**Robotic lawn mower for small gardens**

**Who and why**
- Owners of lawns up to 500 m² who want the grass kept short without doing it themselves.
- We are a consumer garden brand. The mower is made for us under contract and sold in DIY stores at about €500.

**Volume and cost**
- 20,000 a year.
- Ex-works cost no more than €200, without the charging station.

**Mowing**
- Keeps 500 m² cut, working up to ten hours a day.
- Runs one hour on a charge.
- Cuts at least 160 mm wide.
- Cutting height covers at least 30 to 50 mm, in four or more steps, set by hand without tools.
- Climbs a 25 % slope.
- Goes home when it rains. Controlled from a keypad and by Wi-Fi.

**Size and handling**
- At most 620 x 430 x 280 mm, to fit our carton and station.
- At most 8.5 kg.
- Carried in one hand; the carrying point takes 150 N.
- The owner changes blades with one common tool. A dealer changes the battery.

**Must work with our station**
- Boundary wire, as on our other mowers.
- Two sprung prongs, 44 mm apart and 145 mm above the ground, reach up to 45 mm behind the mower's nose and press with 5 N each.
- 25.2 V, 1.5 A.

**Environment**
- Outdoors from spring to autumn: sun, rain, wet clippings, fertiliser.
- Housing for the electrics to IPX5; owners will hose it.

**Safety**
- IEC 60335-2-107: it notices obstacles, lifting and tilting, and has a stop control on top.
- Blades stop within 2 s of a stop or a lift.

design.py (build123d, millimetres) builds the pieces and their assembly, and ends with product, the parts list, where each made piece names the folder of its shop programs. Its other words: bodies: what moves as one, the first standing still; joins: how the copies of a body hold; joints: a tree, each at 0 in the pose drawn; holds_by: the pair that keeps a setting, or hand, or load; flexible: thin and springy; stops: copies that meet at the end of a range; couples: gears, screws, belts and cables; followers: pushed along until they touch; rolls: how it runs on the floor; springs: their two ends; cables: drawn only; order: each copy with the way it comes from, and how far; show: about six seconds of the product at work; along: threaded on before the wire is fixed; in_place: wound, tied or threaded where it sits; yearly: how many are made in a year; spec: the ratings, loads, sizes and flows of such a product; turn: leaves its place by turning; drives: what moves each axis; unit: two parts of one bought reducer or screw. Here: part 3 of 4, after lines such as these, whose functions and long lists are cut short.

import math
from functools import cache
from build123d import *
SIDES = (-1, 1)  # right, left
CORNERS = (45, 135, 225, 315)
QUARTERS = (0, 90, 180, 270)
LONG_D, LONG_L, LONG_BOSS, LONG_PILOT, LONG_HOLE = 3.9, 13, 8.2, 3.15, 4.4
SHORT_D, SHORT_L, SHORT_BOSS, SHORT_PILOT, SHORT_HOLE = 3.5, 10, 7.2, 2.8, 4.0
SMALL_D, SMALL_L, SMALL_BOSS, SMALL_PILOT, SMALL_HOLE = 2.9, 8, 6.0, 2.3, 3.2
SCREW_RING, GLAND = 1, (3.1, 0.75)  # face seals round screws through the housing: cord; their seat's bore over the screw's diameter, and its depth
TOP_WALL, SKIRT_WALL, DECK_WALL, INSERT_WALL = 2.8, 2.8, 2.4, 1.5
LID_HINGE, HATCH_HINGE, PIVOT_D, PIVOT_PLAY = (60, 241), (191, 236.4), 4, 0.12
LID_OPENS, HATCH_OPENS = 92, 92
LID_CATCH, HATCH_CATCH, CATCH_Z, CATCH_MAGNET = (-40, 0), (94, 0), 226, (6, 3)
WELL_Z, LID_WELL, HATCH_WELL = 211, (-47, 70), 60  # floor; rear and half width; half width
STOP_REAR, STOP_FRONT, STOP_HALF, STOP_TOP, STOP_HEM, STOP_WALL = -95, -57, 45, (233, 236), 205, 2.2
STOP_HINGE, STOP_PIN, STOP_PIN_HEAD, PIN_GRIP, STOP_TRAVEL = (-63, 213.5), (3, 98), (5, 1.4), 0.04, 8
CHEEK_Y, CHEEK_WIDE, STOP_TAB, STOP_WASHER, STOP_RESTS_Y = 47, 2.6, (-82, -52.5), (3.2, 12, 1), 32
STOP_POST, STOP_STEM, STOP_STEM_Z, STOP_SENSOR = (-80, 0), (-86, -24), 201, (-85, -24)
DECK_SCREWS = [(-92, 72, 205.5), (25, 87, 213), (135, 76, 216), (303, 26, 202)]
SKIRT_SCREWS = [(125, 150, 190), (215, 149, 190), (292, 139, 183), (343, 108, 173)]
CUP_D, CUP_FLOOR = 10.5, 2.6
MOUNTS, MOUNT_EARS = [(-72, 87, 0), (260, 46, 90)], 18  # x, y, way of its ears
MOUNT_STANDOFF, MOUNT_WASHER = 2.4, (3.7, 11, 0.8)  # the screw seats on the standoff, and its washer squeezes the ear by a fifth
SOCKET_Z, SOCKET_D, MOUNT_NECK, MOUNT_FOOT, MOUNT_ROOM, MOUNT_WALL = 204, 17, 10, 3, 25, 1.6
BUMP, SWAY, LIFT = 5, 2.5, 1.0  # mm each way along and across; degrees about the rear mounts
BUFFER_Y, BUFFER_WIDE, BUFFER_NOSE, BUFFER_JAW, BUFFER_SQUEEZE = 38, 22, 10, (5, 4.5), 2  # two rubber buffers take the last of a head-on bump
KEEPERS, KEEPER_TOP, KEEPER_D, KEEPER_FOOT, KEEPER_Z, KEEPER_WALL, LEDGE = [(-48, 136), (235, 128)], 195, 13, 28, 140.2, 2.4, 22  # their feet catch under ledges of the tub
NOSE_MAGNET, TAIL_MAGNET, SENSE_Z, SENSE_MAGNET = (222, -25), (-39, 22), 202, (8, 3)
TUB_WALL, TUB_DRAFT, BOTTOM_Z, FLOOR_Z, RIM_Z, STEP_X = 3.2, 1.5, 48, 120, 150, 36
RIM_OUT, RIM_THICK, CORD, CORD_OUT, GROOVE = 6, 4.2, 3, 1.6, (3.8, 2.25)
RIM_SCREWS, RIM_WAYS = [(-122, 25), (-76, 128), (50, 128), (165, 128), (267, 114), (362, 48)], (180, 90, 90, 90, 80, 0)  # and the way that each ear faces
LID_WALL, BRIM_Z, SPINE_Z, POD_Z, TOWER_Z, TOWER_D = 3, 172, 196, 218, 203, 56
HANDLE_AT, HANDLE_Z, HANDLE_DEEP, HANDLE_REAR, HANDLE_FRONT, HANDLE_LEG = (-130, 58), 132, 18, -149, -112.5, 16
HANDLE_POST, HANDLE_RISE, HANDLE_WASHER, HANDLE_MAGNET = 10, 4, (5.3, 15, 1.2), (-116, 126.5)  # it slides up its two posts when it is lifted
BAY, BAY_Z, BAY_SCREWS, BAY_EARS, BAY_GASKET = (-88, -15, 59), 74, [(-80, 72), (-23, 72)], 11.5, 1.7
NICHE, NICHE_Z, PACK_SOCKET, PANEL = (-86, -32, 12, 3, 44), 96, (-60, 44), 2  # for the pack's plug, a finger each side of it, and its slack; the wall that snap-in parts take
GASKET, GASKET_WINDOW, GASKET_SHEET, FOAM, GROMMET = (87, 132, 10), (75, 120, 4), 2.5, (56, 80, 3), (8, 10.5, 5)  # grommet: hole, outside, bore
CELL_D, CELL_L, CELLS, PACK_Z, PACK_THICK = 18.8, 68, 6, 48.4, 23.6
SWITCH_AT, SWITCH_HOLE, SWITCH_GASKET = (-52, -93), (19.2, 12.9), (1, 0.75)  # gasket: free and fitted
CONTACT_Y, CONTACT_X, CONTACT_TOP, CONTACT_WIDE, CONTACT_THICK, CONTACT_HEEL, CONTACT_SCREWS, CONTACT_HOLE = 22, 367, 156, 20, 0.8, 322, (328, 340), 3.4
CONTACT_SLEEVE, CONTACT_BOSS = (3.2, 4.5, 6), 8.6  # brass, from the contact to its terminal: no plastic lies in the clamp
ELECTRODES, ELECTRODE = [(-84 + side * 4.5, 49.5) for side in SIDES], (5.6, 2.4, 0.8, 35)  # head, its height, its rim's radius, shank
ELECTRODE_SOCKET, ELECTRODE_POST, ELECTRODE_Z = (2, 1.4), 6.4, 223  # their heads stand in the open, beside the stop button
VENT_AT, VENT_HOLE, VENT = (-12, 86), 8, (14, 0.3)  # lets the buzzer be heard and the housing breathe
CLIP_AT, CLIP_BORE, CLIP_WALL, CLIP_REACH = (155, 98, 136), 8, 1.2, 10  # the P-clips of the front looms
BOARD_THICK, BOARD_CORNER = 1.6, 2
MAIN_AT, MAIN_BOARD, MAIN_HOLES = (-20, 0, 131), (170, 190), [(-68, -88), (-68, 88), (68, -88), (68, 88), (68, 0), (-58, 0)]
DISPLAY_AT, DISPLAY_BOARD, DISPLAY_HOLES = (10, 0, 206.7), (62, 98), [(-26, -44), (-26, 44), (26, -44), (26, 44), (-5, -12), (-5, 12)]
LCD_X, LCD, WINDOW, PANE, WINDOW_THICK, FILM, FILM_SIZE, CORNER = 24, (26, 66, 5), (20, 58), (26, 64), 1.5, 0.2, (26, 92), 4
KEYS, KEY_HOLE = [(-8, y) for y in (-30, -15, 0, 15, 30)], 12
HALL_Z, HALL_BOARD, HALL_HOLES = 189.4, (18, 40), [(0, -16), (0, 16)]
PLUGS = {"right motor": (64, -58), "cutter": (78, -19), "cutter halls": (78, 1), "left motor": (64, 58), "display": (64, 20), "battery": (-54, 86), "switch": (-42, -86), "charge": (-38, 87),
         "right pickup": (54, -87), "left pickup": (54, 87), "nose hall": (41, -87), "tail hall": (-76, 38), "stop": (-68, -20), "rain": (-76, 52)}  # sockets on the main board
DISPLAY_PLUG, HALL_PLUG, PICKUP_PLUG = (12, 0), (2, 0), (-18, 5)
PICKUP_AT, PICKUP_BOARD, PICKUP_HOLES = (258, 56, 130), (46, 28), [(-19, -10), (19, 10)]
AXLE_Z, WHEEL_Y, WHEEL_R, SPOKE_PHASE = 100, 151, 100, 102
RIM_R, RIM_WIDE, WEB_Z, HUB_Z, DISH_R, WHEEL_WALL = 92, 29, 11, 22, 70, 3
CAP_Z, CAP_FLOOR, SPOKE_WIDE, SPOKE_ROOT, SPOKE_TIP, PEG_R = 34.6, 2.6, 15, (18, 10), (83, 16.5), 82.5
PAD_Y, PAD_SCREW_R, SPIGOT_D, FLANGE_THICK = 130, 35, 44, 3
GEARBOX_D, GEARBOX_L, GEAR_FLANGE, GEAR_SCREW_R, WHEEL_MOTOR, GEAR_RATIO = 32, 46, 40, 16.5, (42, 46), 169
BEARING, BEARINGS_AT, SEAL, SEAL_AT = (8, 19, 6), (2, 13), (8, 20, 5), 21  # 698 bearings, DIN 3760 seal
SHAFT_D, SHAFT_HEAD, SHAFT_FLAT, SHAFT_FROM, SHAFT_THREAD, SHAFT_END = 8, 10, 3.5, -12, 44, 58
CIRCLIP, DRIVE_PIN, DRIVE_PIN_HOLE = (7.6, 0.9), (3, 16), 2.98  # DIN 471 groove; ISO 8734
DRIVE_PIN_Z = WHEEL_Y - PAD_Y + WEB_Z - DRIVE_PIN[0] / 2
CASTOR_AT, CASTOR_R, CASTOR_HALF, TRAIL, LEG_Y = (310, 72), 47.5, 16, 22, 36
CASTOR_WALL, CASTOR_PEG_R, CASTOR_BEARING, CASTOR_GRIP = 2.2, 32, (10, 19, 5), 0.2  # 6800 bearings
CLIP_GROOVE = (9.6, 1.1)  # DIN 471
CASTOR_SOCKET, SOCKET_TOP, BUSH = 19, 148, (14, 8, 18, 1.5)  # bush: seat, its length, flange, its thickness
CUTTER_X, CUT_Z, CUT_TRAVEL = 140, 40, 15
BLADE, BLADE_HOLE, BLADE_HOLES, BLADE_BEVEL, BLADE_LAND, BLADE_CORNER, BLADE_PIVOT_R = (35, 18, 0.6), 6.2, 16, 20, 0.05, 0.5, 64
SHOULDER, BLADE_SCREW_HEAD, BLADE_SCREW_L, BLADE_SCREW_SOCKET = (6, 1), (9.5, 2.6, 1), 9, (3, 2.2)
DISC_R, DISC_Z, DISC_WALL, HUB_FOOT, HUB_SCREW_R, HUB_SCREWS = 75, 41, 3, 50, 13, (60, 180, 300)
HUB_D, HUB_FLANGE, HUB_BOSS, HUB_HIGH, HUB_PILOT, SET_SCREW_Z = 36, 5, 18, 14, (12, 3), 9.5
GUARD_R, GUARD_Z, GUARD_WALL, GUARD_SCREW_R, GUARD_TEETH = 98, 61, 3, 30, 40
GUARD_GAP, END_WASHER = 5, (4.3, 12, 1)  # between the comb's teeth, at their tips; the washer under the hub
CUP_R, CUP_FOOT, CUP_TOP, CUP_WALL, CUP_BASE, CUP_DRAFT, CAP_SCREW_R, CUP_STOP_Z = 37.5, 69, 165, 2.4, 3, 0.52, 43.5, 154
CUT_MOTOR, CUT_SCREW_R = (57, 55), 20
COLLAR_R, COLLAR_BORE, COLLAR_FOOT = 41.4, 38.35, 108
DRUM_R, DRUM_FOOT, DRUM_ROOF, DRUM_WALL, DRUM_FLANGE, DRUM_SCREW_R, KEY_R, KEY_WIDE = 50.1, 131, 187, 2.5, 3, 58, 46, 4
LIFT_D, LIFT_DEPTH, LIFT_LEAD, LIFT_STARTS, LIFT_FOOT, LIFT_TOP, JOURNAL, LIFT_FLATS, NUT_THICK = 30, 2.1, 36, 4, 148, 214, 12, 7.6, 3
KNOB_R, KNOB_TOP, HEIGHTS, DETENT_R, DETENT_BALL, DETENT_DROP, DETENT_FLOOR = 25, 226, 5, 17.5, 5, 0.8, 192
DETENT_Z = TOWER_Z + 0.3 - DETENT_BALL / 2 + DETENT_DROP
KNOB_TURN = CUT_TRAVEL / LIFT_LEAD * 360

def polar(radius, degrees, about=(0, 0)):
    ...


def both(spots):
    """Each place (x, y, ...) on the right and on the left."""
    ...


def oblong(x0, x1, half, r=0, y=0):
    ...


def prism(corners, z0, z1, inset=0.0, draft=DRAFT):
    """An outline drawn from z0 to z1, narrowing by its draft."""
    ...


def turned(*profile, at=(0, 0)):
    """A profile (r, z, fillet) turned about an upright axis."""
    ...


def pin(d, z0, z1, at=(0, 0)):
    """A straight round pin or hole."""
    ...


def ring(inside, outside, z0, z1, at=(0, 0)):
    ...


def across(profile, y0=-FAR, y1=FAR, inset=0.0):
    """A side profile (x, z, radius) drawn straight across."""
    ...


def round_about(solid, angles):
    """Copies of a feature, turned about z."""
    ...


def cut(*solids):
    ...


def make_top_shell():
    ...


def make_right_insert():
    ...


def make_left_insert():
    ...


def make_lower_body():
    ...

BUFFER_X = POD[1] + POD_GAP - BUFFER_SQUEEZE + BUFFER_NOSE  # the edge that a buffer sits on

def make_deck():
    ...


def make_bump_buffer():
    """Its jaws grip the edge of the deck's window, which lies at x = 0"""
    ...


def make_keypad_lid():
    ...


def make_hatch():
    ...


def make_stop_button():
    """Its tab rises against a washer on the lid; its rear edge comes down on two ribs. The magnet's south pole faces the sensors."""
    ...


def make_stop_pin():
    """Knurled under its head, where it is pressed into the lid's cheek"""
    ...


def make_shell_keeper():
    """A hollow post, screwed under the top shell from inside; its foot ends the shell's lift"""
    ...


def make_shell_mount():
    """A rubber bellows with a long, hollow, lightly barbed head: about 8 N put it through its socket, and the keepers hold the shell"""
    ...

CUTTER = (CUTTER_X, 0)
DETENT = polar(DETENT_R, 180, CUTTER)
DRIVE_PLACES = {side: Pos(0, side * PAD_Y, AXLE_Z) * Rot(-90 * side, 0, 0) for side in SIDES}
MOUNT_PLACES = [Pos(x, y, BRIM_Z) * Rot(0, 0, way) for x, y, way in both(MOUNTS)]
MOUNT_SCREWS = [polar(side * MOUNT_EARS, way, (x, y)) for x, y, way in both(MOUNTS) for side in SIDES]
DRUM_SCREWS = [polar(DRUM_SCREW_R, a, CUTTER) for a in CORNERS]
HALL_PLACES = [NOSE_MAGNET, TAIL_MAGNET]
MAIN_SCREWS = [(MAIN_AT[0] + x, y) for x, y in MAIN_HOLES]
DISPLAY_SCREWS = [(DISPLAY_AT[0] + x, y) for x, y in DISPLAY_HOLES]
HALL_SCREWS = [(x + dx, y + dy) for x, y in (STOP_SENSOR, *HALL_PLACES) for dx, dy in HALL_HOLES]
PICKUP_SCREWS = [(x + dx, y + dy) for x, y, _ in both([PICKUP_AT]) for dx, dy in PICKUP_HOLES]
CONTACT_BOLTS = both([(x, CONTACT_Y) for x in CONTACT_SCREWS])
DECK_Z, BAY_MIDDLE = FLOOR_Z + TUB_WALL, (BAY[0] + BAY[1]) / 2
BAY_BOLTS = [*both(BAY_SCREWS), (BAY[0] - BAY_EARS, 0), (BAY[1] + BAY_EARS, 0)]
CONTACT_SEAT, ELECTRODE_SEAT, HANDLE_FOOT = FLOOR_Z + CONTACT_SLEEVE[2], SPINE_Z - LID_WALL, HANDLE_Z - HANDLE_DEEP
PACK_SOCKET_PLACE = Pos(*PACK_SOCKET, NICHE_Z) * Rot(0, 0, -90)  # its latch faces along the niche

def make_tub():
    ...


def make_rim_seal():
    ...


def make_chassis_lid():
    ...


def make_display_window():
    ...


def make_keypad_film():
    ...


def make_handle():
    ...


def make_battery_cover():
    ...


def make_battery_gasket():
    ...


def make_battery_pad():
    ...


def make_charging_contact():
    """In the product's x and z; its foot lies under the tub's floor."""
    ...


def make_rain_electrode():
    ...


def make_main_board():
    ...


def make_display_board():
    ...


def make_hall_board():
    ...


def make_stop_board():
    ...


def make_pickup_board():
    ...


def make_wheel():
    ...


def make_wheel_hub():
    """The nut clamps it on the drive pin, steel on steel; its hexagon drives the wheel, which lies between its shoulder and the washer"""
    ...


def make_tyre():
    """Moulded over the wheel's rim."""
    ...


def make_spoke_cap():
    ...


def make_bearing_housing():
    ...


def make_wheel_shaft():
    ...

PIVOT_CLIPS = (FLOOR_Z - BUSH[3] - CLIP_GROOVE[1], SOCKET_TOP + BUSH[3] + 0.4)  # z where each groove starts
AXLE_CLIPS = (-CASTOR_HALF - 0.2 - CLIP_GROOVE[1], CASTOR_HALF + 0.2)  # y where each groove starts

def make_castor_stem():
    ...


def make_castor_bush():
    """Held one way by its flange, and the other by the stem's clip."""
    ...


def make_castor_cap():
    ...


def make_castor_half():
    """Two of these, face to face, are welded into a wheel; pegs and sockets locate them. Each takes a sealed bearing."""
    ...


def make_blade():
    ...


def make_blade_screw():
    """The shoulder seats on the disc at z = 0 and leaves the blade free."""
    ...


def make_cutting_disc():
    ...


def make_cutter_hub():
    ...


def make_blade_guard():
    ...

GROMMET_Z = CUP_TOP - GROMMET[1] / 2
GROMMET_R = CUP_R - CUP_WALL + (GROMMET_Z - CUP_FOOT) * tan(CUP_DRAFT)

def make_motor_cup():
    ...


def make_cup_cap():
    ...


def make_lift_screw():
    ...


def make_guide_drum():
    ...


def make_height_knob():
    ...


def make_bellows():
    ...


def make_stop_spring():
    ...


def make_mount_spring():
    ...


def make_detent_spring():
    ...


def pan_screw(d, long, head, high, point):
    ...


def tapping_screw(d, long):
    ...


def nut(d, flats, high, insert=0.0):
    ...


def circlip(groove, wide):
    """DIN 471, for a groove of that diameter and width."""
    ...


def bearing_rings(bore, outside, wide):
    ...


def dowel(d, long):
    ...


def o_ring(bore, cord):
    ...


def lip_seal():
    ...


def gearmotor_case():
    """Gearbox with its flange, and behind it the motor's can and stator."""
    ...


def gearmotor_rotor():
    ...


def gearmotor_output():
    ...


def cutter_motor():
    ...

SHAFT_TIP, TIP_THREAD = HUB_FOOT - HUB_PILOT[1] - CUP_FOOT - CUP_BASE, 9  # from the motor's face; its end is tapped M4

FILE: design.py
def cutter_rotor():
    long, r = CUT_MOTOR[1], SHAFT_D / 2 - 0.01
    tip = SHAFT_TIP
    flat = HUB_FOOT + SET_SCREW_Z - CUP_FOOT - CUP_BASE
    with BuildPart() as part:
        add(turned((0, tip), (r - 0.5, tip), (r, tip + 0.5), (r, 8.2), (6, 8.2), (6, 14), (13.5, 14), (13.5, long - 14), (6, long - 14), (6, long - 6.2), (r, long - 6.2), (r, long - 1), (0, long - 1)))
        cut(prism(oblong(SHAFT_FLAT, 6, 6), flat - 3, flat + 3, draft=0), pin(4, tip, tip + TIP_THREAD))
    return part.part


def battery_pack():
    """Six wrapped cells in a row, under their protection board."""
    with BuildPart() as part:
        with BuildSketch(Plane.YZ):
            with Locations((0, CELL_D / 2)), GridLocations(CELL_D - 0.2, 0, CELLS, 1):
                Circle(CELL_D / 2)
            with Locations((0, 0)):
                Rectangle((CELLS - 1) * CELL_D, 3, align=(Align.CENTER, Align.MIN))
            with Locations((0, CELL_D - 3)):
                Rectangle((CELLS - 1.6) * CELL_D, PACK_THICK - CELL_D + 3, align=(Align.CENTER, Align.MIN))
        extrude(amount=CELL_L / 2, both=True)
    return part.part


def main_switch():
    """The bezel's underside at z = 0, body toward -z."""
    panel = PANEL + SWITCH_GASKET[1] + 0.05
    with BuildPart() as part:
        add([prism(oblong(-9.5, 9.5, 6.35), -11, 0, draft=0), prism(oblong(-11.5, 11.5, 8.5), 0, 2, draft=0), across([(-8, 2), (8, 2), (8, 5), (-8, 2.6)], -5, 5)])
        add([prism(oblong(x - 0.4, x + 0.4, 2.4), -17, -11, draft=0) for x in (-3.5, 3.5)])
        cut(*(prism(oblong(x - 0.45, x + 0.45, 8), -10, 0, draft=0) & prism(oblong(-10, 10, 3.5), -11, 1, draft=0) for x in (-8.2, 8.2)))
        add(round_about(across([(9.3, -9), (10.1, -panel), (9.3, -panel)], -3, 3), (0, 180)))  # its wings
    return part.part


def switch_gasket():
    return prism(oblong(-11.5, 11.5, 8.5), 0, SWITCH_GASKET[0], draft=0) - prism(oblong(-9.5, 9.5, 6.35), -1, 2, draft=0)


def block(half_x, y0, y1, z0, z1):
    return prism(oblong(-half_x, half_x, (y1 - y0) / 2, y=(y0 + y1) / 2), z0, z1, draft=0)


def pack_socket():
    """Micro-Fit 3.0, 2 x 2, with panel ears; the panel's underside is at z = 0."""
    with BuildPart() as part:
        add([block(3.5, -4, 4, -9, 7.9), block(5.5, -2, 2, PANEL, PANEL + 1.4), block(0.8, 4, 4.9, -6, -4.5)])
        cut(block(2.8, -3.3, 3.3, -9, -2.8))
        add(round_about(across([(3.3, -4), (4.2, -0.05), (3.3, -0.05)], -1.5, 1.5), (0, 180)))
    return part.part


def pack_plug():
    """Its mate, latched."""
    with BuildPart() as part:
        add([block(3.4, -4, 4, -16.8, -9), block(2.7, -3.2, 3.2, -9, -3)])
        add([block(1.7, 4, 6, -13, -11.5), block(1.7, 5.1, 6, -16, -3), block(1.7, 4.3, 5.1, -4.45, -3)])
    return part.part


def loom_clip():
    """A P-clip; its screw stands at the origin, and its loop lies toward -y."""
    r = CLIP_BORE / 2 + CLIP_WALL
    with BuildPart() as part:
        with BuildSketch(Plane.YZ):
            with Locations((-CLIP_REACH, r)):
                Circle(r)
            with Locations((-CLIP_REACH, 0)):
                Rectangle(CLIP_REACH + 5, 2 * CLIP_WALL, align=Align.MIN)
            with Locations((-CLIP_REACH, r)):
                Circle(CLIP_BORE / 2, mode=Mode.SUBTRACT)
        extrude(amount=4.75, both=True)
        Hole(SHORT_HOLE / 2)
    return part.part


def grommet():
    hole, outside, bore = GROMMET
    return turned((bore / 2, -1.5), (outside / 2, -1.5), (outside / 2, 0), (hole / 2, 0), (hole / 2, CUP_WALL), (outside / 2, CUP_WALL), (outside / 2, CUP_WALL + 1.5), (bore / 2, CUP_WALL + 1.5))


def ring_terminal():
    with BuildPart() as part:
        add([pin(6, 0, 0.6), prism(oblong(-6, 0, 1.6), 0, 0.6, draft=0), Solid.make_cylinder(1.7, 6, Plane((-5.5, 0, 1.7), z_dir=(-1, 0, 0)))])
        Hole(1.6)
    return part.part


def cable_tie():
    r = COLLAR_R + 1.3
    with BuildPart() as part:
        add([ring(2 * r, 2 * r + 2.4, 0, 4.8), prism(oblong(r + 0.5, r + 5, 3), -0.6, 5.4, draft=0)])
    return part.part


# ---------------------------------------------------------------- the mower

OVER = Rot(180, 0, 0)
ALONG_Y = Rot(-90, 0, 0)
CUTTER_PLACE = Pos(CUTTER_X, 0, 0)
WHEEL_TURNS = {side: place * Rot(0, 0, SPOKE_PHASE) for side, place in DRIVE_PLACES.items()}
WHEEL_PLACES = [place * Pos(0, 0, WHEEL_Y - PAD_Y) for place in WHEEL_TURNS.values()]
CASTOR_PLACES = [Pos(*spot, 0) for spot in both([CASTOR_AT])]
CASTOR_AXLES = [place * Pos(-TRAIL, 0, CASTOR_R) for place in CASTOR_PLACES]
CASTOR_BEARINGS = [place * ALONG_Y * Pos(0, 0, z) for place in CASTOR_AXLES for z in (CASTOR_HALF - CASTOR_BEARING[2], -CASTOR_HALF)]
BLADE_PLACES = [CUTTER_PLACE * Rot(0, 0, a) * Pos(BLADE_PIVOT_R, 0, 0) for a in CORNERS]
MOTOR_Z, RING_SINK = CUP_FOOT + CUP_BASE, GLAND[1] / 2

if __name__ == "__main__":
    long_screw, short_screw, small_screw = tapping_screw(LONG_D, LONG_L), tapping_screw(SHORT_D, SHORT_L), tapping_screw(SMALL_D, SMALL_L)
    m3_screw, m4_screw, m3_nut, m4_nut, m8_nut = pan_screw(3, 8, 5.6, 2.4, 0.36), pan_screw(4, 8, 8, 3.1, 0.48), nut(3, 5.5, 2.4, 1.6), nut(4, 7, 3.2, 1.8), nut(8, 13, 6.8, 2.4)
    (outer_ring, inner_ring), (castor_outer, castor_inner) = bearing_rings(*BEARING), bearing_rings(*CASTOR_BEARING)
    seal, clip, shaft_clip, terminal = lip_seal(), circlip(*CLIP_GROOVE), circlip(*CIRCLIP), ring_terminal()
    catch_magnet, sense_magnet = pin(CATCH_MAGNET[0], 0, CATCH_MAGNET[1]), pin(SENSE_MAGNET[0], 0, SENSE_MAGNET[1])
    drive_pin, drive_ring, wheel_washer = dowel(*DRIVE_PIN), o_ring(SPIGOT_D, 2), ring(8.4, 16, 0, 1.6)
    m3_ring, m4_ring, contact_screw = o_ring(4, SCREW_RING), o_ring(5, SCREW_RING), pan_screw(3, 12, 5.6, 2.4, 0.36)
    mount_washer, handle_washer, stop_washer, end_washer, sleeve = (ring(bore, outside, 0, thick) for bore, outside, thick in (MOUNT_WASHER, HANDLE_WASHER, STOP_WASHER, END_WASHER, CONTACT_SLEEVE))
    p_clip, buffer, wheel_hub = loom_clip(), make_bump_buffer(), make_wheel_hub()
    case, rotor, output = gearmotor_case(), gearmotor_rotor(), gearmotor_output()
    housing, shaft, wheel, tyre, spoke_cap = make_bearing_housing(), make_wheel_shaft(), make_wheel(), make_tyre(), make_spoke_cap()
    stem, bush, castor_cap, castor_half = make_castor_stem(), make_castor_bush(), make_castor_cap(), make_castor_half()
    blade, blade_screw, mount, mount_spring, keeper = make_blade(), make_blade_screw(), make_shell_mount(), make_mount_spring(), make_shell_keeper()
    pad, contact, electrode, hall, pickup = make_battery_pad(), make_charging_contact(), make_rain_electrode(), make_hall_board(), make_pickup_board()
    drives, turns = DRIVE_PLACES.values(), WHEEL_TURNS.values()
    assembly = Compound(children=[
        make_tub(),  # Tub-1
        make_chassis_lid(),  # Chassis lid-1
        Pos(0, 0, RIM_Z - GROOVE[1] / 2) * make_rim_seal(),  # Rim seal-1
        *[Pos(*spot, RIM_Z + LID_WALL) * long_screw for spot in both(RIM_SCREWS)],  # Rim screw
        make_handle(),  # Handle-1
        Pos(HANDLE_MAGNET[0] - SENSE_MAGNET[1] / 2, -HANDLE_AT[1], HANDLE_MAGNET[1]) * Rot(0, 90, 0) * sense_magnet,  # Handle magnet-1
        *[Pos(*spot, HANDLE_FOOT) * OVER * handle_washer for spot in both([HANDLE_AT])],  # Handle washer
        *[Pos(*spot, HANDLE_FOOT - HANDLE_WASHER[2]) * OVER * long_screw for spot in both([HANDLE_AT])],  # Handle screw
        Pos(BAY_MIDDLE, 0, PACK_Z) * battery_pack(),  # Battery-1
        *[Pos(BAY_MIDDLE, 0, z) * pad for z in (BAY_Z - FOAM[2], BOTTOM_Z - BAY_GASKET)],  # Battery pad
        Pos(BAY_MIDDLE, 0, BOTTOM_Z - BAY_GASKET) * make_battery_gasket(),  # Battery gasket-1
        make_battery_cover(),  # Battery cover-1
        *[Pos(*spot, BOTTOM_Z - BAY_GASKET - LID_WALL) * OVER * long_screw for spot in BAY_BOLTS],  # Battery screw
        PACK_SOCKET_PLACE * pack_socket(),  # Battery socket-1
        PACK_SOCKET_PLACE * pack_plug(),  # Battery plug-1
        *[Pos(*spot) * Rot(0, 0, turn) * p_clip for spot, turn in zip(both([CLIP_AT]), (180, 0))],  # Loom clip
        *[Pos(x, y, z + 2 * CLIP_WALL) * short_screw for x, y, z in both([CLIP_AT])],  # Clip screw
        Pos(*SWITCH_AT, BOTTOM_Z - SWITCH_GASKET[1]) * OVER * main_switch(),  # Main switch-1
        Pos(*SWITCH_AT, BOTTOM_Z - SWITCH_GASKET[1]) * switch_gasket(),  # Switch gasket-1
        *[Pos(*spot, FLOOR_Z + RING_SINK) * m4_ring for spot in CONTACT_BOLTS],  # Contact ring
        *[Pos(*spot, FLOOR_Z) * sleeve for spot in CONTACT_BOLTS],  # Contact sleeve
        *[Pos(0, side * CONTACT_Y, 0) * contact for side in SIDES],  # Charging contact
        *[Pos(*spot, FLOOR_Z - CONTACT_THICK) * OVER * contact_screw for spot in CONTACT_BOLTS],  # Contact screw
        *[Pos(*spot, CONTACT_SEAT) * terminal for spot in CONTACT_BOLTS[:2]],  # Contact terminal
        *[Pos(*spot, CONTACT_SEAT + 0.6 * (k < 2)) * m3_nut for k, spot in enumerate(CONTACT_BOLTS)],  # Contact nut
        *[Pos(*spot, ELECTRODE_Z) * electrode for spot in ELECTRODES],  # Rain electrode
        *[Pos(*spot, ELECTRODE_SEAT) * Rot(0, 0, -90) * Rot(0, 180, 0) * terminal for spot in ELECTRODES],  # Electrode terminal
        *[Pos(*spot, ELECTRODE_SEAT - 0.6) * OVER * m3_nut for spot in ELECTRODES],  # Electrode nut
        Pos(*MAIN_AT) * make_main_board(),  # Main board-1
        *[Pos(*spot, MAIN_AT[2] + BOARD_THICK) * small_screw for spot in MAIN_SCREWS],  # Main board screw
        Pos(*DISPLAY_AT) * make_display_board(),  # Display board-1
        Pos(LCD_X, 0, DISPLAY_AT[2] + BOARD_THICK) * prism(oblong(-LCD[0] / 2, LCD[0] / 2, LCD[1] / 2), 0, LCD[2], draft=0),  # LCD-1
        *[Pos(*spot, DISPLAY_AT[2]) * OVER * small_screw for spot in DISPLAY_SCREWS],  # Display screw
        Pos(LCD_X, 0, POD_Z - WINDOW_THICK) * make_display_window(),  # Display window-1
        Pos(KEYS[0][0], 0, POD_Z) * make_keypad_film(),  # Keypad film-1
        Pos(*VENT_AT, BRIM_Z) * pin(VENT[0], 0, VENT[1]),  # Vent membrane-1
        Pos(*STOP_SENSOR, HALL_Z) * make_stop_board(),  # Stop board-1
        *[Pos(*spot, HALL_Z) * hall for spot in HALL_PLACES],  # Hall board
        *[Pos(*spot, HALL_Z) * OVER * small_screw for spot in HALL_SCREWS],  # Hall screw
        *[Pos(*spot) * pickup for spot in both([PICKUP_AT])],  # Pickup board
        *[Pos(*spot, PICKUP_AT[2] + BOARD_THICK) * small_screw for spot in PICKUP_SCREWS],  # Pickup screw
        *[place * housing for place in drives],  # Bearing housing
        *[place * Pos(0, 0, -0.75) * drive_ring for place in drives],  # Housing ring
        *[place * Pos(*polar(PAD_SCREW_R, a), FLANGE_THICK) * long_screw for place in drives for a in CORNERS],  # Housing screw
        *[place * Pos(*polar(GEAR_SCREW_R, a), RING_SINK) * m3_ring for place in drives for a in QUARTERS],  # Gearmotor ring
        *[place * case for place in drives],  # Gearmotor
        *[place * rotor for place in drives],  # Gearmotor rotor
        *[place * output for place in turns],  # Gearmotor output
        *[place * Pos(*polar(GEAR_SCREW_R, a), FLANGE_THICK) * m3_screw for place in drives for a in QUARTERS],  # Gearmotor screw
        *[place * Pos(0, 0, z) * outer_ring for place in drives for z in BEARINGS_AT],  # Bearing outer ring
        *[place * Pos(0, 0, z) * inner_ring for place in drives for z in BEARINGS_AT],  # Bearing inner ring
        *[place * Pos(0, 0, BEARINGS_AT[1] + BEARING[2] + 0.05) * shaft_clip for place in drives],  # Circlip
        *[place * Pos(0, 0, SEAL_AT + SEAL[2]) * OVER * seal for place in drives],  # Wheel seal
        *[place * shaft for place in turns],  # Wheel shaft
        *[place * Pos(-DRIVE_PIN[1] / 2, 0, DRIVE_PIN_Z) * Rot(0, 90, 0) * drive_pin for place in turns],  # Drive pin
        *[place * wheel for place in WHEEL_PLACES],  # Wheel
        *[place * wheel_hub for place in WHEEL_PLACES],  # Wheel hub
        *[place * tyre for place in WHEEL_PLACES],  # Tyre
        *[place * spoke_cap for place in WHEEL_PLACES],  # Spoke cap
        *[place * Pos(0, 0, HUB_Z + CAP_FLOOR) * wheel_washer for place in WHEEL_PLACES],  # Wheel washer
        *[place * Pos(0, 0, HUB_Z + CAP_FLOOR + 1.6) * m8_nut for place in WHEEL_PLACES],  # Wheel nut
        *[place * stem for place in CASTOR_PLACES],  # Castor stem
        *[place * end * bush for place in CASTOR_PLACES for end in (Pos(0, 0, FLOOR_Z) * OVER, Pos(0, 0, SOCKET_TOP))],  # Castor bush
        *[place * Pos(0, 0, z + 0.05) * clip for place in CASTOR_PLACES for z in PIVOT_CLIPS],  # Pivot clip
        *[place * Pos(0, y + 0.05, 0) * ALONG_Y * clip for place in CASTOR_AXLES for y in AXLE_CLIPS],  # Axle clip
        *[place * ALONG_Y * turn * castor_half for place in CASTOR_AXLES for turn in (Rot(0, 0, 0), Rot(180, 0, 90))],  # Castor half
        *[place * castor_outer for place in CASTOR_BEARINGS],  # Castor outer ring
        *[place * castor_inner for place in CASTOR_BEARINGS],  # Castor inner ring
        *[place * Pos(0, 0, SOCKET_TOP) * castor_cap for place in CASTOR_PLACES],  # Castor cap
        CUTTER_PLACE * make_guide_drum(),  # Guide drum-1
        *[Pos(*spot, DRUM_FOOT + DRUM_FLANGE) * short_screw for spot in DRUM_SCREWS],  # Drum screw
        CUTTER_PLACE * make_lift_screw(),  # Lift screw-1
        Pos(*CUTTER, TOWER_Z - 1) * o_ring(JOURNAL, 1.5),  # Knob ring-1
        CUTTER_PLACE * make_height_knob(),  # Height knob-1
        Pos(*CUTTER, LIFT_TOP + 2.6) * short_screw,  # Knob screw-1
        Pos(*DETENT, DETENT_FLOOR) * make_detent_spring(),  # Detent spring-1

        Pos(*DETENT, DETENT_Z) * Solid.make_sphere(DETENT_BALL / 2),  # Detent ball-1
        CUTTER_PLACE * make_motor_cup(),  # Motor cup-1
        Pos(CUTTER_X - GROMMET_R, 0, GROMMET_Z) * Rot(0, -90, 0) * grommet(),  # Grommet-1
        CUTTER_PLACE * make_cup_cap(),  # Cup cap-1
        *[Pos(*polar(CAP_SCREW_R, a, CUTTER), CUP_TOP + NUT_THICK) * short_screw for a in CORNERS],  # Cap screw
        Pos(*CUTTER, MOTOR_Z - SEAL[2]) * seal,  # Cutter seal-1
        *[Pos(*polar(CUT_SCREW_R, a, CUTTER), MOTOR_Z - RING_SINK) * m4_ring for a in QUARTERS],  # Motor ring
        Pos(*CUTTER, MOTOR_Z) * cutter_motor(),  # Cutter motor-1
        Pos(*CUTTER, MOTOR_Z) * cutter_rotor(),  # Cutter rotor-1
        *[Pos(*polar(CUT_SCREW_R, a, CUTTER), CUP_FOOT) * OVER * m4_screw for a in QUARTERS],  # Motor screw
        CUTTER_PLACE * make_bellows(),  # Bellows-1
        Pos(*CUTTER, COLLAR_FOOT + 4) * cable_tie(),  # Bellows tie-1
        CUTTER_PLACE * make_blade_guard(),  # Blade guard-1
        *[Pos(*polar(GUARD_SCREW_R, a, CUTTER), GUARD_Z - GUARD_WALL) * OVER * short_screw for a in CORNERS],  # Guard screw
        Pos(*CUTTER, HUB_FOOT) * make_cutter_hub(),  # Cutter hub-1
        Pos(CUTTER_X + SHAFT_FLAT + 5, 0, HUB_FOOT + SET_SCREW_Z) * Rot(0, 90, 0) * pin(4, -5, 0),  # Set screw-1
        Pos(*CUTTER, MOTOR_Z + SHAFT_TIP) * OVER * end_washer,  # End washer-1
        Pos(*CUTTER, MOTOR_Z + SHAFT_TIP - END_WASHER[2]) * OVER * m4_screw,  # End screw-1
        CUTTER_PLACE * make_cutting_disc(),  # Cutting disc-1
        *[Pos(*polar(HUB_SCREW_R, a, CUTTER), HUB_FOOT - DISC_WALL) * OVER * m4_screw for a in HUB_SCREWS],  # Disc screw
        *[place * Pos(0, 0, CUT_Z) * blade for place in BLADE_PLACES],  # Blade
        *[place * Pos(0, 0, DISC_Z) * OVER * blade_screw for place in BLADE_PLACES],  # Blade screw
        *[place * Pos(0, 0, DISC_Z + DISC_WALL) * m4_nut for place in BLADE_PLACES],  # Blade nut
        *[place * mount for place in MOUNT_PLACES],  # Shell mount
        *[place * mount_spring for place in MOUNT_PLACES],  # Mount spring
        *[Pos(*spot, BRIM_Z + MOUNT_STANDOFF) * mount_washer for spot in MOUNT_SCREWS],  # Mount washer
        *[Pos(*spot, BRIM_Z + MOUNT_STANDOFF + MOUNT_WASHER[2]) * short_screw for spot in MOUNT_SCREWS],  # Mount screw
        make_top_shell(),  # Top shell-1
        make_right_insert(),  # Right insert-1
        make_left_insert(),  # Left insert-1
        make_lower_body(),  # Lower body-1
        *[Pos(x, y, z - SKIRT_WALL * CUP_FLOOR / TOP_WALL) * OVER * long_screw for x, y, z in both(SKIRT_SCREWS)],  # Skirt screw
        *[Pos(*spot, 0) * keeper for spot in both(KEEPERS)],  # Shell keeper
        *[Pos(*spot, KEEPER_TOP - CUP_FLOOR) * OVER * long_screw for spot in both(KEEPERS)],  # Keeper screw
        make_deck(),  # Deck-1
        *[Pos(x, y, z - CUP_FLOOR) * OVER * long_screw for x, y, z in both(DECK_SCREWS)],  # Deck screw
        *[Pos(*spot, SENSE_Z) * sense_magnet for spot in HALL_PLACES],  # Bump magnet
        *[Pos(BUFFER_X, side * BUFFER_Y - BUFFER_WIDE / 2, WELL_Z - DECK_WALL / 2) * ALONG_Y * buffer for side in SIDES],  # Bump buffer
        make_keypad_lid(),  # Keypad lid-1
        make_hatch(),  # Hatch-1
        *[Pos(*spot, CATCH_Z - drop) * catch_magnet for drop in (CATCH_MAGNET[1], 0) for spot in (LID_CATCH, HATCH_CATCH)],  # Catch magnet
        make_stop_button(),  # Stop button-1
        Pos(*STOP_STEM, STOP_STEM_Z) * catch_magnet,  # Stop magnet-1
        Pos(STOP_HINGE[0], -CHEEK_Y - CHEEK_WIDE / 2 - 0.1, STOP_HINGE[1]) * Rot(90, 0, 0) * make_stop_pin(),  # Stop pin-1
        Pos(*STOP_POST, SPINE_Z) * make_stop_spring(),  # Stop spring-1
        Pos(*STOP_TAB, STOP_HEM + STOP_WALL) * stop_washer,  # Stop washer-1
        Pos(*STOP_TAB, STOP_HEM + STOP_WALL + STOP_WASHER[2]) * small_screw,  # Stop screw-1
    ])


def named(piece, first, last=None):
    return [f"{piece}-{k}" for k in range(first, (last or first) + 1)]


def made(folder, material, finish, **more):
    return {"folder": folder, "material": material, "finish": finish, **more}


def tapped(d, pitch, radius, deep):
    return [{"male": False, "d": d, "pitch": pitch, "from": [*polar(radius, a), 0], "to": [*polar(radius, a), deep]} for a in QUARTERS]


def put(copies, way, travel=60, **more):
    return {"put": [copies] if isinstance(copies, str) else copies, "from": way, "travel": travel, **more}


def group(name, *steps):
    return {"group": name, "steps": list(steps)}


def start(*copies):
    return {"put": list(copies)}


UP, DOWN, FORE, AFT, LEFT, RIGHT = [0, 0, 1], [0, 0, -1], [1, 0, 0], [-1, 0, 0], [0, 1, 0], [0, -1, 0]
BLUE, BLACK, GREY, ORANGE = "#1472c8 plastic", "#1b1c1f plastic", "#2c2e33 plastic", "#e2492a plastic"
LONG_SCREW, SHORT_SCREW, SMALL_SCREW = ({"bought": f"TAPPING {d}x{long}", "finish": "stainless steel"} for d, long in ((LONG_D, LONG_L), (SHORT_D, SHORT_L), (SMALL_D, SMALL_L)))
GEARMOTOR = "brushless motor 24 V 20 W 7000 rpm with Hall sensors and 32 mm planetary gearbox 169:1"
CUTTER_MOTOR = "brushless motor 57 mm 24 V 60 W 3000 rpm with Hall sensors"
SHAFT_SEAL = {"bought": "shaft seal 8x20x5 NBR", "material": "rubber NBR", "finish": "black rubber", "grams": 2}
TERMINAL = {"bought": "ring terminal M3", "material": "copper", "finish": "tin", "grams": 0.5}
HANDS = {1: "right", 2: "left"}
WIRE, PACK_WIRES, SENSOR_WIRES, DISPLAY_WIRES = 1.2, ["red", "black", "white"], ["red", "black", "white", "yellow"], ["red", "black"] + ["grey"] * 10
ROW_X, ROW_Y, ABREAST = (2, 0, 0), (0, 2, 0), (0, 1.4, 0)  # from wire to wire: in a JST PH plug, and in the run


def drive_steps(k):
    """No press force passes through balls: the first bearing goes onto the shaft by its inner ring, then into the housing by its outer; a flat sleeve presses both rings of the second at once."""
    out, inward = (RIGHT, LEFT) if k == 1 else (LEFT, RIGHT)
    bearing = lambda n: [f"Bearing outer ring-{n}", f"Bearing inner ring-{n}"]
    pin_way = list((WHEEL_TURNS[SIDES[k - 1]] * Pos(1, 0, 0)).position - WHEEL_TURNS[SIDES[k - 1]].position)
    return [
        group(f"{HANDS[k]} shaft", start(f"Wheel shaft-{k}"), put(bearing(2 * k - 1), out, 60)),
        group(f"{HANDS[k]} drive", start(f"Bearing housing-{k}"), put(f"@{HANDS[k]} shaft", inward, 70), put(bearing(2 * k), out, 50), put(f"Circlip-{k}", out, 45),
              put(f"Wheel seal-{k}", out, 45), put(f"Drive pin-{k}", pin_way, 30), put(named("Gearmotor ring", 4 * k - 3, 4 * k), inward, 20),
              put([f"Gearmotor-{k}", f"Gearmotor rotor-{k}", f"Gearmotor output-{k}"], inward, 25),
              put(named("Gearmotor screw", 4 * k - 3, 4 * k), out, 30), put(f"Housing ring-{k}", inward, 100)),
        put(f"@{HANDS[k]} drive", out, 110), put(named("Housing screw", 4 * k - 3, 4 * k), out, 30)]


def castor_steps(k):
    bearing = lambda n: [f"Castor outer ring-{n}", f"Castor inner ring-{n}"]
    return [
        group(f"{HANDS[k]} castor wheel", start(f"Castor half-{2 * k - 1}"), put(f"Castor half-{2 * k}", RIGHT, 20), put(bearing(2 * k - 1), LEFT, 10), put(bearing(2 * k), RIGHT, 10)),
        group(f"{HANDS[k]} castor", start(f"Castor stem-{k}"), put(f"Axle clip-{2 * k}", RIGHT, 45), put(f"@{HANDS[k]} castor wheel", RIGHT, 45), put(f"Axle clip-{2 * k - 1}", RIGHT, 10), put(f"Pivot clip-{2 * k - 1}", UP, 45)),
        put(f"Castor bush-{2 * k - 1}", DOWN, 20), put(f"Castor bush-{2 * k}", UP, 20), put(f"@{HANDS[k]} castor", DOWN, 45),
        put(f"Pivot clip-{2 * k}", UP, 10), put(f"Castor cap-{k}", UP, 20)]


def wheel_steps(k):
    out, inward = (RIGHT, LEFT) if k == 1 else (LEFT, RIGHT)
    return [group(f"{HANDS[k]} wheel", start(f"Wheel-{k}"), put(f"Tyre-{k}", out, 40), put(f"Wheel hub-{k}", inward, 30), put(f"Spoke cap-{k}", out, 20)),
            put(f"@{HANDS[k]} wheel", out, 45), put(f"Wheel washer-{k}", out, 20), put(f"Wheel nut-{k}", out, 20)]


def plug(name, rise=8, dx=0, dy=0):
    """Where a lead enters its socket on the main board."""
    return [MAIN_AT[0] + PLUGS[name][0] + dx, PLUGS[name][1] + dy, MAIN_AT[2] + rise], DOWN


def lead(d, colour, *through):
    return {"d": d, "finish": f"{colour} rubber", "through": [spot if isinstance(spot[0], str) else ["chassis", *spot] for spot in through]}


def over(name, dx, dy, z, way):
    """A point of a lead's bow above its socket."""
    return [MAIN_AT[0] + PLUGS[name][0] + dx, PLUGS[name][1] + dy, z], way


def loom(colours, *through, d=WIRE):
    """Single wires side by side; each point is a place, a way, and the step from wire to wire."""
    middle = (len(colours) - 1) / 2
    return [lead(d, colour, *(([p + (k - middle) * s for p, s in zip(spot, step)], way) for spot, way, step in through)) for k, colour in enumerate(colours)]


def service_loop(x, y, z, way, bow=8):
    """A hairpin in a lead of the lid, its tip at x, y, z; way is 1 if it points forward. It lets the lid rise 140 while the plugs go in."""
    return [([x - way * bow, y, z + bow], [way, 0, 0], ABREAST), ([x, y, z], DOWN, ABREAST), ([x - way * bow, y, z - bow], [-way, 0, 0], ABREAST)]


def sensor_plug(spot):
    return [spot[0] + HALL_PLUG[0], spot[1], HALL_Z - 5], DOWN, ROW_Y


def cutter_lead(d, colour, dy, dz, end):
    """One of four in a square bundle, from the motor through the cup's grommet; its bow takes the 30 of travel."""
    return lead(d, colour, ["carriage", [CUTTER_X - 21 + dz, dy, MOTOR_Z + CUT_MOTOR[1]], UP], ["carriage", [CUTTER_X - 22 + dz, dy, 147], UP], ["carriage", [CUTTER_X - GROMMET_R + 2, dy, GROMMET_Z + dz], AFT],
                ["carriage", [CUTTER_X - DRUM_R - 4, dy, GROMMET_Z + dz], AFT], ([66, (dy + end[0][1]) / 2, 176 + dz], [-1, end[0][1] / 40, 0]), ([end[0][0] - 3, end[0][1], 162], DOWN), end)


def side_leads(side, hand):
    tail = PAD_Y - GEARBOX_L - WHEEL_MOTOR[1]
    clipped = lambda hand_side, dy, dz: [CLIP_AT[0], hand_side * (CLIP_AT[1] - CLIP_REACH) + dy, CLIP_AT[2] + CLIP_WALL + CLIP_BORE / 2 + dz]
    return [
        lead(4, "black", ([0, side * tail, AXLE_Z - 12], [0, -side, 0]), ([16, side * 22, 96], [1, 0, 0.8]), ([26, side * 22, 114], [0.2, 0, 1]), ([42, side * 26, 126.4], [1, side * 0.3, 0]), ([66, side * 38, 126.6], [1, side * 0.6, 0]),
             over(f"{hand} motor", 34, -side * 8, 143, UP), over(f"{hand} motor", 16, -side * 2, 160, AFT), plug(f"{hand} motor")),
        *loom(SENSOR_WIRES[:3], ([PICKUP_AT[0] + PICKUP_PLUG[0], side * PICKUP_AT[1] + PICKUP_PLUG[1], PICKUP_AT[2] + 7], UP, ROW_Y), ([222, side * 72, 149], [-1, side * 0.8, 0], ABREAST), (clipped(side, 0, 0.4), AFT, ABREAST),
              (*over(f"{hand} pickup", 12, 0, 151, AFT), ABREAST), (*plug(f"{hand} pickup", 7), ROW_X)),
        lead(2, "red" if side > 0 else "black", ([CONTACT_SCREWS[0] - 11.5, side * CONTACT_Y, CONTACT_SEAT + 1.7], AFT), ([290, side * 18, 138], AFT), ([225, 22 + side * 3, 140], [-1, 0.6, 0]), (clipped(1, side * 1.1, -1.6), AFT),
             ([70, 76 + side * 2, 148], AFT), over("charge", 24, side * 2 - 8, 154, AFT), plug("charge", 8, -side * 1.25)),
        lead(2, "red", ([SWITCH_AT[0] + side * 3.5, SWITCH_AT[1], BOTTOM_Z - SWITCH_GASKET[1] + 17], UP), ([SWITCH_AT[0] + side * 2.5, -104, 125], UP), over("switch", 2 + side * 2, -9, 155, LEFT), plug("switch", 11, side * 2))]


product = {
    "name": "HTDER50PW robotic lawn mower",
    "yearly": 20000,
    "pieces": {
        "Top shell": made("top_shell", "ASA", BLUE),
        "Right insert": made("right_insert", "PC", "#b9b6bf plastic"),
        "Left insert": made("left_insert", "PC", "#b9b6bf plastic"),
        "Lower body": made("lower_body", "PP", BLACK),
        "Deck": made("deck", "ASA", GREY),
        "Keypad lid": made("keypad_lid", "ASA", BLUE),
        "Hatch": made("hatch", "ASA", GREY),
        "Stop button": made("stop_button", "ASA", ORANGE),
        "Stop pin": made("stop_pin", "stainless steel 304", "stainless steel"),
        "Stop spring": made("stop_spring", "stainless steel 304", "stainless steel"),
        "Shell mount": made("shell_mount", "rubber EPDM", "black rubber"),
        "Mount spring": made("mount_spring", "stainless steel 304", "stainless steel"),
        "Bump buffer": made("bump_buffer", "rubber EPDM", "black rubber"),
        "Shell keeper": made("shell_keeper", "PP-GF30", BLACK),
        "Tub": made("tub", "PP-GF30", BLACK),
        "Chassis lid": made("chassis_lid", "ASA", GREY),
        "Rim seal": made("rim_seal", "silicone", "grey rubber"),
        "Handle": made("handle", "PA6-GF30", BLACK),
        "Battery cover": made("battery_cover", "PP-GF30", BLACK),
        "Battery gasket": made("battery_gasket", "foam", "black foam"),  # closed-cell EPDM
        "Battery pad": made("battery_pad", "foam", "grey foam"),
        "Display window": made("display_window", "PC", "clear"),
        "Keypad film": made("keypad_film", "PET", "light grey plastic", flexible=True),
        "Charging contact": made("charging_contact", "brass C260", "nickel"),
        "Rain electrode": made("rain_electrode", "stainless steel 304", "stainless steel", threads=[{"male": True, "d": 3, "pitch": 0.5, "from": [0, 0, -1], "to": [0, 0, -ELECTRODE[3]]}]),
        "Main board": made("main_board", "FR4", "green plastic"),
        "Display board": made("display_board", "FR4", "green plastic"),
        "Hall board": made("hall_board", "FR4", "green plastic"),
        "Stop board": made("stop_board", "FR4", "green plastic"),
        "Pickup board": made("pickup_board", "FR4", "green plastic"),
        "Bearing housing": made("bearing_housing", "PA6-GF30", BLACK),
        "Wheel shaft": made("wheel_shaft", "stainless steel 303", "stainless steel"),
        "Wheel": made("wheel", "PP-GF30", "#101113 plastic"),
        "Wheel hub": made("wheel_hub", "sintered steel", "blackened steel"),
        "Tyre": made("tyre", "TPE", "black rubber"),
        "Spoke cap": made("spoke_cap", "PP", BLACK),
        "Castor stem": made("castor_stem", "steel C45", "zinc steel"),
        "Castor bush": made("castor_bush", "acetal (POM)", "white plastic"),
        "Castor cap": made("castor_cap", "TPE", "black rubber"),
        "Castor half": made("castor_half", "PP", BLACK),
        "Guide drum": made("guide_drum", "PP-GF30", BLACK),
        "Lift screw": made("lift_screw", "acetal (POM)", "white plastic"),
        "Height knob": made("height_knob", "acetal (POM)", ORANGE),
        "Detent spring": made("detent_spring", "stainless steel 304", "stainless steel"),
        "Motor cup": made("motor_cup", "PA6-GF30", GREY),
        "Cup cap": made("cup_cap", "PA6-GF30", GREY),
        "Bellows": made("bellows", "rubber EPDM", "black rubber"),
        "Blade guard": made("blade_guard", "PP-GF30", BLACK),
        "Cutter hub": made("cutter_hub", "aluminium 6061-T6", "aluminium"),
        "Cutting disc": made("cutting_disc", "PA6-GF30", GREY),
        "Blade": made("blade", "stainless steel 420", "stainless steel"),
        "Blade screw": made("blade_screw", "stainless steel 304", "stainless steel", threads=[{"male": True, "d": 4, "pitch": 0.7, "from": [0, 0, -1.2], "to": [0, 0, -BLADE_SCREW_L]}]),
        "Gearmotor": {"bought": GEARMOTOR, "material": "steel", "finish": "zinc steel", "grams": 330, "threads": tapped(3, 0.5, GEAR_SCREW_R, -7)},
        "Gearmotor rotor": {"bought": GEARMOTOR, "material": "steel", "finish": "blackened steel", "grams": 60},
        "Gearmotor output": {"bought": GEARMOTOR, "material": "steel", "finish": "steel", "grams": 75},
        "Cutter motor": {"bought": CUTTER_MOTOR, "material": "steel", "finish": "aluminium", "grams": 380, "threads": tapped(4, 0.7, CUT_SCREW_R, 7)},
        "Cutter rotor": {"bought": CUTTER_MOTOR, "material": "steel", "finish": "steel", "grams": 140, "threads": [{"male": False, "d": 4, "pitch": 0.7, "from": [0, 0, SHAFT_TIP], "to": [0, 0, SHAFT_TIP + TIP_THREAD]}]},
        "Battery": {"bought": "lithium-ion battery pack 6S 18650 21.6 V 3.5 Ah with protection board and thermistor", "material": "PVC", "finish": "#2a9fd0 plastic", "grams": 340},
        "LCD": {"bought": "LCD module 128 x 32, 3.3 V", "material": "glass", "finish": "#7d8f6a plastic", "grams": 12},
        "Main switch": {"bought": "sealed rocker switch 10 A 30 V DC, 19 x 13 snap-in", "material": "PA6", "finish": "black plastic", "grams": 6},
        **{f"Bearing {name} ring": {"bought": "sealed ball bearing 698-2RS 8x19x6", "material": "bearing steel 100Cr6", "finish": "steel", "grams": grams} for name, grams in (("outer", 4.8), ("inner", 2.4))},
        **{f"Castor {name} ring": {"bought": "sealed ball bearing 6800-2RS 10x19x5", "material": "bearing steel 100Cr6", "finish": "steel", "grams": grams} for name, grams in (("outer", 3.4), ("inner", 1.8))},
        "Vent membrane": {"bought": "self-adhesive acoustic vent 14 mm, ePTFE fabric", "material": "fabric", "finish": "white fabric", "grams": 0.1},
        "Circlip": {"bought": "circlip DIN 471 8x0.8", "material": "spring steel", "finish": "blackened steel", "grams": 0.2, "flexible": True},
        "Wheel seal": SHAFT_SEAL,
        "Cutter seal": SHAFT_SEAL,
        "Housing ring": {"bought": f"ORING {SPIGOT_D}x2"},
        "Knob ring": {"bought": f"ORING {JOURNAL}x1.5"},
        **{name: {"bought": f"ORING {d}x{SCREW_RING}"} for name, d in (("Contact ring", 5), ("Gearmotor ring", 4), ("Motor ring", 5))},
        "Switch gasket": {"bought": "panel gasket for 19 x 13 rocker switch", "material": "silicone", "finish": "black rubber", "grams": 0.2},
        "Grommet": {"bought": "rubber grommet 5 x 8", "material": "rubber EPDM", "finish": "black rubber", "grams": 0.4},
        "Battery socket": {"bought": "panel socket Micro-Fit 3.0 43020-0400, 8.5 A", "material": "PA6", "finish": "black plastic", "grams": 1.2},
        "Battery plug": {"bought": "latching plug Micro-Fit 3.0 43025-0400, 8.5 A", "material": "PA6", "finish": "black plastic", "grams": 1},
        "Loom clip": {"bought": "nylon P-clip 8 mm", "material": "PA6", "finish": "white plastic", "grams": 0.8},
        **{name: {"bought": "washer ISO 7093 {} x {} x {}".format(*size), "material": "stainless steel 304", "finish": "stainless steel", "grams": grams}
           for name, size, grams in (("Mount washer", MOUNT_WASHER, 0.5), ("Handle washer", HANDLE_WASHER, 1.5), ("End washer", END_WASHER, 0.8))},
        "Contact sleeve": {"bought": "nickel-plated brass spacer {} x {} x {}".format(*CONTACT_SLEEVE), "material": "brass C360", "finish": "nickel", "grams": 0.4},
        "Bellows tie": {"bought": "cable tie 4.8 x 370", "material": "PA6", "finish": "black plastic", "grams": 2, "flexible": True},
        "Contact terminal": TERMINAL,
        "Electrode terminal": TERMINAL,
        "Detent ball": {"bought": f"BALL {DETENT_BALL}"},
        **{name: {"bought": "MAGNET {}x{}".format(*SENSE_MAGNET)} for name in ("Bump magnet", "Handle magnet")},
        **{name: {"bought": "MAGNET {}x{}".format(*CATCH_MAGNET)} for name in ("Catch magnet", "Stop magnet")},
        "Drive pin": {"bought": "hardened dowel pin ISO 8734 {}x{} m6".format(*DRIVE_PIN), "material": "stainless steel 420", "finish": "stainless steel", "grams": 0.9},
        **{name: {"bought": "circlip DIN 471 10x1", "material": "stainless spring steel 301", "finish": "stainless steel", "grams": 0.4, "flexible": True} for name in ("Pivot clip", "Axle clip")},
        **{name: LONG_SCREW for name in ("Rim screw", "Handle screw", "Battery screw", "Housing screw", "Skirt screw", "Deck screw", "Keeper screw")},
        **{name: SHORT_SCREW for name in ("Drum screw", "Knob screw", "Cap screw", "Guard screw", "Mount screw", "Clip screw")},
        **{name: SMALL_SCREW for name in ("Main board screw", "Display screw", "Hall screw", "Pickup screw", "Stop screw")},
        **{name: {"bought": size, "finish": "stainless steel"} for name, size in (  # screws without a lock nut come with a coat that locks and seals, DIN 267-27
            ("Contact screw", "ISO7045 M3x12"), ("Gearmotor screw", "ISO7045 M3x8"), ("Motor screw", "ISO7045 M4x8"), ("Disc screw", "ISO7045 M4x8"), ("End screw", "ISO7045 M4x8"), ("Set screw", "ISO4026 M4x5"),
            ("Contact nut", "ISO10511 M3"), ("Electrode nut", "ISO10511 M3"), ("Blade nut", "ISO10511 M4"), ("Wheel nut", "ISO7040 M8"), ("Wheel washer", "ISO7089 M8"))},
        "Stop washer": {"bought": "washer {} x {} x {}".format(*STOP_WASHER), "material": "stainless steel 304", "finish": "stainless steel", "grams": 0.8},
    },
    "bodies": {
        "chassis": ["Tub-1"],
        **{f"{hand} wheel": [f"{piece}-{k}" for piece in ("Wheel", "Wheel hub", "Tyre", "Spoke cap", "Wheel washer", "Wheel nut", "Wheel shaft", "Drive pin", "Circlip", "Gearmotor output")] + named("Bearing inner ring", 2 * k - 1, 2 * k) for k, hand in HANDS.items()},
        **{f"{hand} rotor": [f"Gearmotor rotor-{k}"] for k, hand in HANDS.items()},
        **{f"{hand} castor": [f"Castor stem-{k}", *named("Pivot clip", 2 * k - 1, 2 * k), *named("Axle clip", 2 * k - 1, 2 * k), *named("Castor inner ring", 2 * k - 1, 2 * k)] for k, hand in HANDS.items()},
        **{f"{hand} castor wheel": named("Castor half", 2 * k - 1, 2 * k) + named("Castor outer ring", 2 * k - 1, 2 * k) for k, hand in HANDS.items()},
        "knob": ["Lift screw-1", "Height knob-1", "Knob screw-1"],
        "detent": ["Detent ball-1"],
        "carriage": ["Motor cup-1", "Cup cap-1", "Cutter seal-1", "Cutter motor-1", "Grommet-1", "Blade guard-1", *named("Cap screw", 1, 4), *named("Motor screw", 1, 4), *named("Motor ring", 1, 4), *named("Guard screw", 1, 4)],
        "disc": ["Cutter rotor-1", "Cutter hub-1", "Set screw-1", "End washer-1", "End screw-1", "Cutting disc-1", *named("Disc screw", 1, 3), *named("Blade screw", 1, 4), *named("Blade nut", 1, 4)],
        **{f"blade {k}": [f"Blade-{k}"] for k in range(1, 5)},
        "shell": ["Top shell-1", "Right insert-1", "Left insert-1", "Lower body-1", "Deck-1", *named("Skirt screw", 1, 8), *named("Deck screw", 1, 8),
                  *named("Shell keeper", 1, 4), *named("Keeper screw", 1, 4), *named("Bump magnet", 1, 2), *named("Bump buffer", 1, 2), *named("Catch magnet", 1, 2)],
        "keypad lid": ["Keypad lid-1", "Catch magnet-3"],
        "hatch": ["Hatch-1", "Catch magnet-4"],
        "stop button": ["Stop button-1", "Stop magnet-1"],
        "handle": ["Handle-1", "Handle magnet-1"],
    },
    "joins": [
        ["Right insert-1", "Top shell-1", "glue"], ["Left insert-1", "Top shell-1", "glue"],
        ["Display window-1", "Chassis lid-1", "glue"], ["Keypad film-1", "Chassis lid-1", "glue"], ["Vent membrane-1", "Chassis lid-1", "glue"], ["LCD-1", "Display board-1", "solder"],
        *[[copy, "Chassis lid-1", "glue"] for copy in named("Rain electrode", 1, 2)],  # set in sealant
        *[[f"Contact screw-{n}", f"Charging contact-{k}", "glue"] for k in HANDS for n in (k, k + 2)],  # sealant under their heads
        *[[copy, f"Gearmotor-{k}", "glue"] for k in HANDS for copy in named("Gearmotor screw", 4 * k - 3, 4 * k)],  # their coat shuts the tapped holes
        *[[copy, "Battery-1", "glue"] for copy in named("Battery pad", 1, 2)], *[[copy, "Top shell-1", "snap"] for copy in named("Shell mount", 1, 4)],
        *[[copy, "Cutting disc-1", "glue"] for copy in named("Blade nut", 1, 4)],  # so that they stay when a blade is changed
        ["Battery socket-1", "Tub-1", "snap"], ["Battery plug-1", "Battery socket-1", "snap"],
        ["Main switch-1", "Tub-1", "snap"], ["Bellows tie-1", "Bellows-1", "tie"], ["Bellows-1", "Tub-1", "clamp"], ["Cutter seal-1", "Motor cup-1", "press"],
        ["Stop pin-1", "Chassis lid-1", "press"], ["Handle magnet-1", "Handle-1", "glue"], ["Stop magnet-1", "Stop button-1", "glue"], ["Catch magnet-3", "Keypad lid-1", "glue"], ["Catch magnet-4", "Hatch-1", "glue"],
        *[[copy, "Deck-1", "glue"] for copy in named("Catch magnet", 1, 2)], ["Bump magnet-1", "Top shell-1", "glue"], ["Bump magnet-2", "Deck-1", "glue"],
        *[[copy, "Deck-1", "clamp"] for copy in named("Bump buffer", 1, 2)], ["Keypad lid-1", "Deck-1", "snap"], ["Hatch-1", "Deck-1", "snap"],
        *[[f"Castor outer ring-{n}", f"Castor half-{n}", "press"] for n in range(1, 5)], *[[copy, "Tub-1", "press"] for copy in named("Castor bush", 1, 4) + named("Castor cap", 1, 2)],
        *[join for k in HANDS for join in (
            [f"Wheel seal-{k}", f"Bearing housing-{k}", "press"], [f"Drive pin-{k}", f"Wheel shaft-{k}", "press"], [f"Tyre-{k}", f"Wheel-{k}", "overmould"], [f"Wheel hub-{k}", f"Wheel-{k}", "press"],
            [f"Castor half-{2 * k - 1}", f"Castor half-{2 * k}", "weld"],
            *[[f"Bearing outer ring-{n}", f"Bearing housing-{k}", "press"] for n in (2 * k - 1, 2 * k)], *[[f"Bearing inner ring-{n}", f"Wheel shaft-{k}", "press"] for n in (2 * k - 1, 2 * k)])],
    ],
    "joints": [
        *[joint for side, (k, hand) in zip(SIDES, HANDS.items()) for joint in (
            {"name": f"{hand} wheel", "type": "hinge", "on": "chassis", "moves": f"{hand} wheel", "at": [0, side * (PAD_Y + 10), AXLE_Z], "axis": LEFT},
            {"name": f"{hand} rotor", "type": "hinge", "on": "chassis", "moves": f"{hand} rotor", "at": [0, side * (PAD_Y - GEARBOX_L - 20), AXLE_Z], "axis": LEFT},
            {"name": f"{hand} castor", "type": "hinge", "on": "chassis", "moves": f"{hand} castor", "at": [CASTOR_AT[0], side * CASTOR_AT[1], FLOOR_Z + 14], "axis": UP},
            {"name": f"{hand} castor wheel", "type": "hinge", "on": f"{hand} castor", "moves": f"{hand} castor wheel", "at": [CASTOR_AT[0] - TRAIL, side * CASTOR_AT[1], CASTOR_R], "axis": LEFT})],
        {"name": "height knob", "type": "hinge", "on": "chassis", "moves": "knob", "at": [*CUTTER, TOWER_Z - 3], "axis": UP, "range": [-KNOB_TURN, KNOB_TURN], "holds_by": ["Detent ball-1", "Height knob-1"]},
        {"name": "detent", "type": "slide", "on": "chassis", "moves": "detent", "at": [*DETENT, DETENT_Z], "axis": UP, "range": [-DETENT_DROP - 0.1, 0]},
        {"name": "cutting height", "type": "slide", "on": "chassis", "moves": "carriage", "at": [*CUTTER, FLOOR_Z], "axis": UP, "range": [-CUT_TRAVEL, CUT_TRAVEL]},
        {"name": "disc", "type": "hinge", "on": "carriage", "moves": "disc", "at": [*CUTTER, MOTOR_Z + 4], "axis": DOWN},  # so that drag tightens the end screw
        *[{"name": f"blade {k}", "type": "hinge", "on": "disc", "moves": f"blade {k}", "at": [*polar(BLADE_PIVOT_R, a, CUTTER), CUT_Z + BLADE[2] / 2], "axis": UP} for k, a in enumerate(CORNERS, 1)],
        # The shell floats on rubber: it also sways 2.5, rises 5.4 at the tail and sinks 3 onto its rests; this joint has its bump and the lift of its nose only
        {"name": "shell", "type": "turn-slide", "on": "chassis", "moves": "shell", "at": [MOUNTS[0][0], 0, SOCKET_Z], "axis": FORE, "about": RIGHT, "range": {"slide": [-BUMP, BUMP], "turn": [0, LIFT]}},
        # A pair of magnets holds each cover shut with 8 N, and it stands open past centre
        {"name": "keypad lid", "type": "hinge", "on": "shell", "moves": "keypad lid", "at": [LID_HINGE[0], 0, LID_HINGE[1]], "axis": LEFT, "range": [0, LID_OPENS], "holds_by": "hand"},
        {"name": "hatch", "type": "hinge", "on": "shell", "moves": "hatch", "at": [HATCH_HINGE[0], 0, HATCH_HINGE[1]], "axis": LEFT, "range": [0, HATCH_OPENS], "holds_by": "hand"},
        {"name": "stop button", "type": "hinge", "on": "chassis", "moves": "stop button", "at": [STOP_HINGE[0], 0, STOP_HINGE[1]], "axis": RIGHT, "range": [0, STOP_TRAVEL]},
        {"name": "handle", "type": "slide", "on": "chassis", "moves": "handle", "at": [*HANDLE_AT, HANDLE_Z - HANDLE_DEEP / 2], "axis": UP, "range": [0, HANDLE_RISE], "holds_by": "hand"},
    ],
    "stops": [
        {"joint": "cutting height", "at": -CUT_TRAVEL, "between": ["Motor cup-1", "Tub-1"]}, {"joint": "cutting height", "at": CUT_TRAVEL, "between": ["Cup cap-1", "Guide drum-1"]},
        *[{"joint": "shell.slide", "at": side * BUMP, "between": ["Deck-1", "Chassis lid-1"]} for side in SIDES],
        {"joint": "shell.turn", "at": LIFT, "between": ["Shell keeper-3", "Tub-1"]},
        {"joint": "handle", "at": 0, "between": ["Handle-1", "Handle washer-1"]}, {"joint": "handle", "at": HANDLE_RISE, "between": ["Handle-1", "Tub-1"]},
        {"joint": "stop button", "at": 0, "between": ["Stop button-1", "Stop washer-1"]}, {"joint": "stop button", "at": STOP_TRAVEL, "between": ["Stop button-1", "Chassis lid-1"]},
        *[{"joint": joint, "at": at, "between": [copy, "Deck-1"]} for joint, copy, opens in (("keypad lid", "Keypad lid-1", LID_OPENS), ("hatch", "Hatch-1", HATCH_OPENS)) for at in (0, opens)],
    ],
    "couples": [
        *[{"follows": f"{hand} rotor", "drive": f"{hand} wheel", "ratio": GEAR_RATIO, "between": [f"Gearmotor rotor-{k}", f"Gearmotor output-{k}"], "unit": True} for k, hand in HANDS.items()],
        {"follows": "cutting height", "drive": "height knob", "ratio": -LIFT_LEAD / 360, "between": ["Cup cap-1", "Lift screw-1"], "starts": LIFT_STARTS},
    ],
    "followers": [{"joint": "detent", "between": ["Detent ball-1", "Height knob-1"], "toward": 1}],
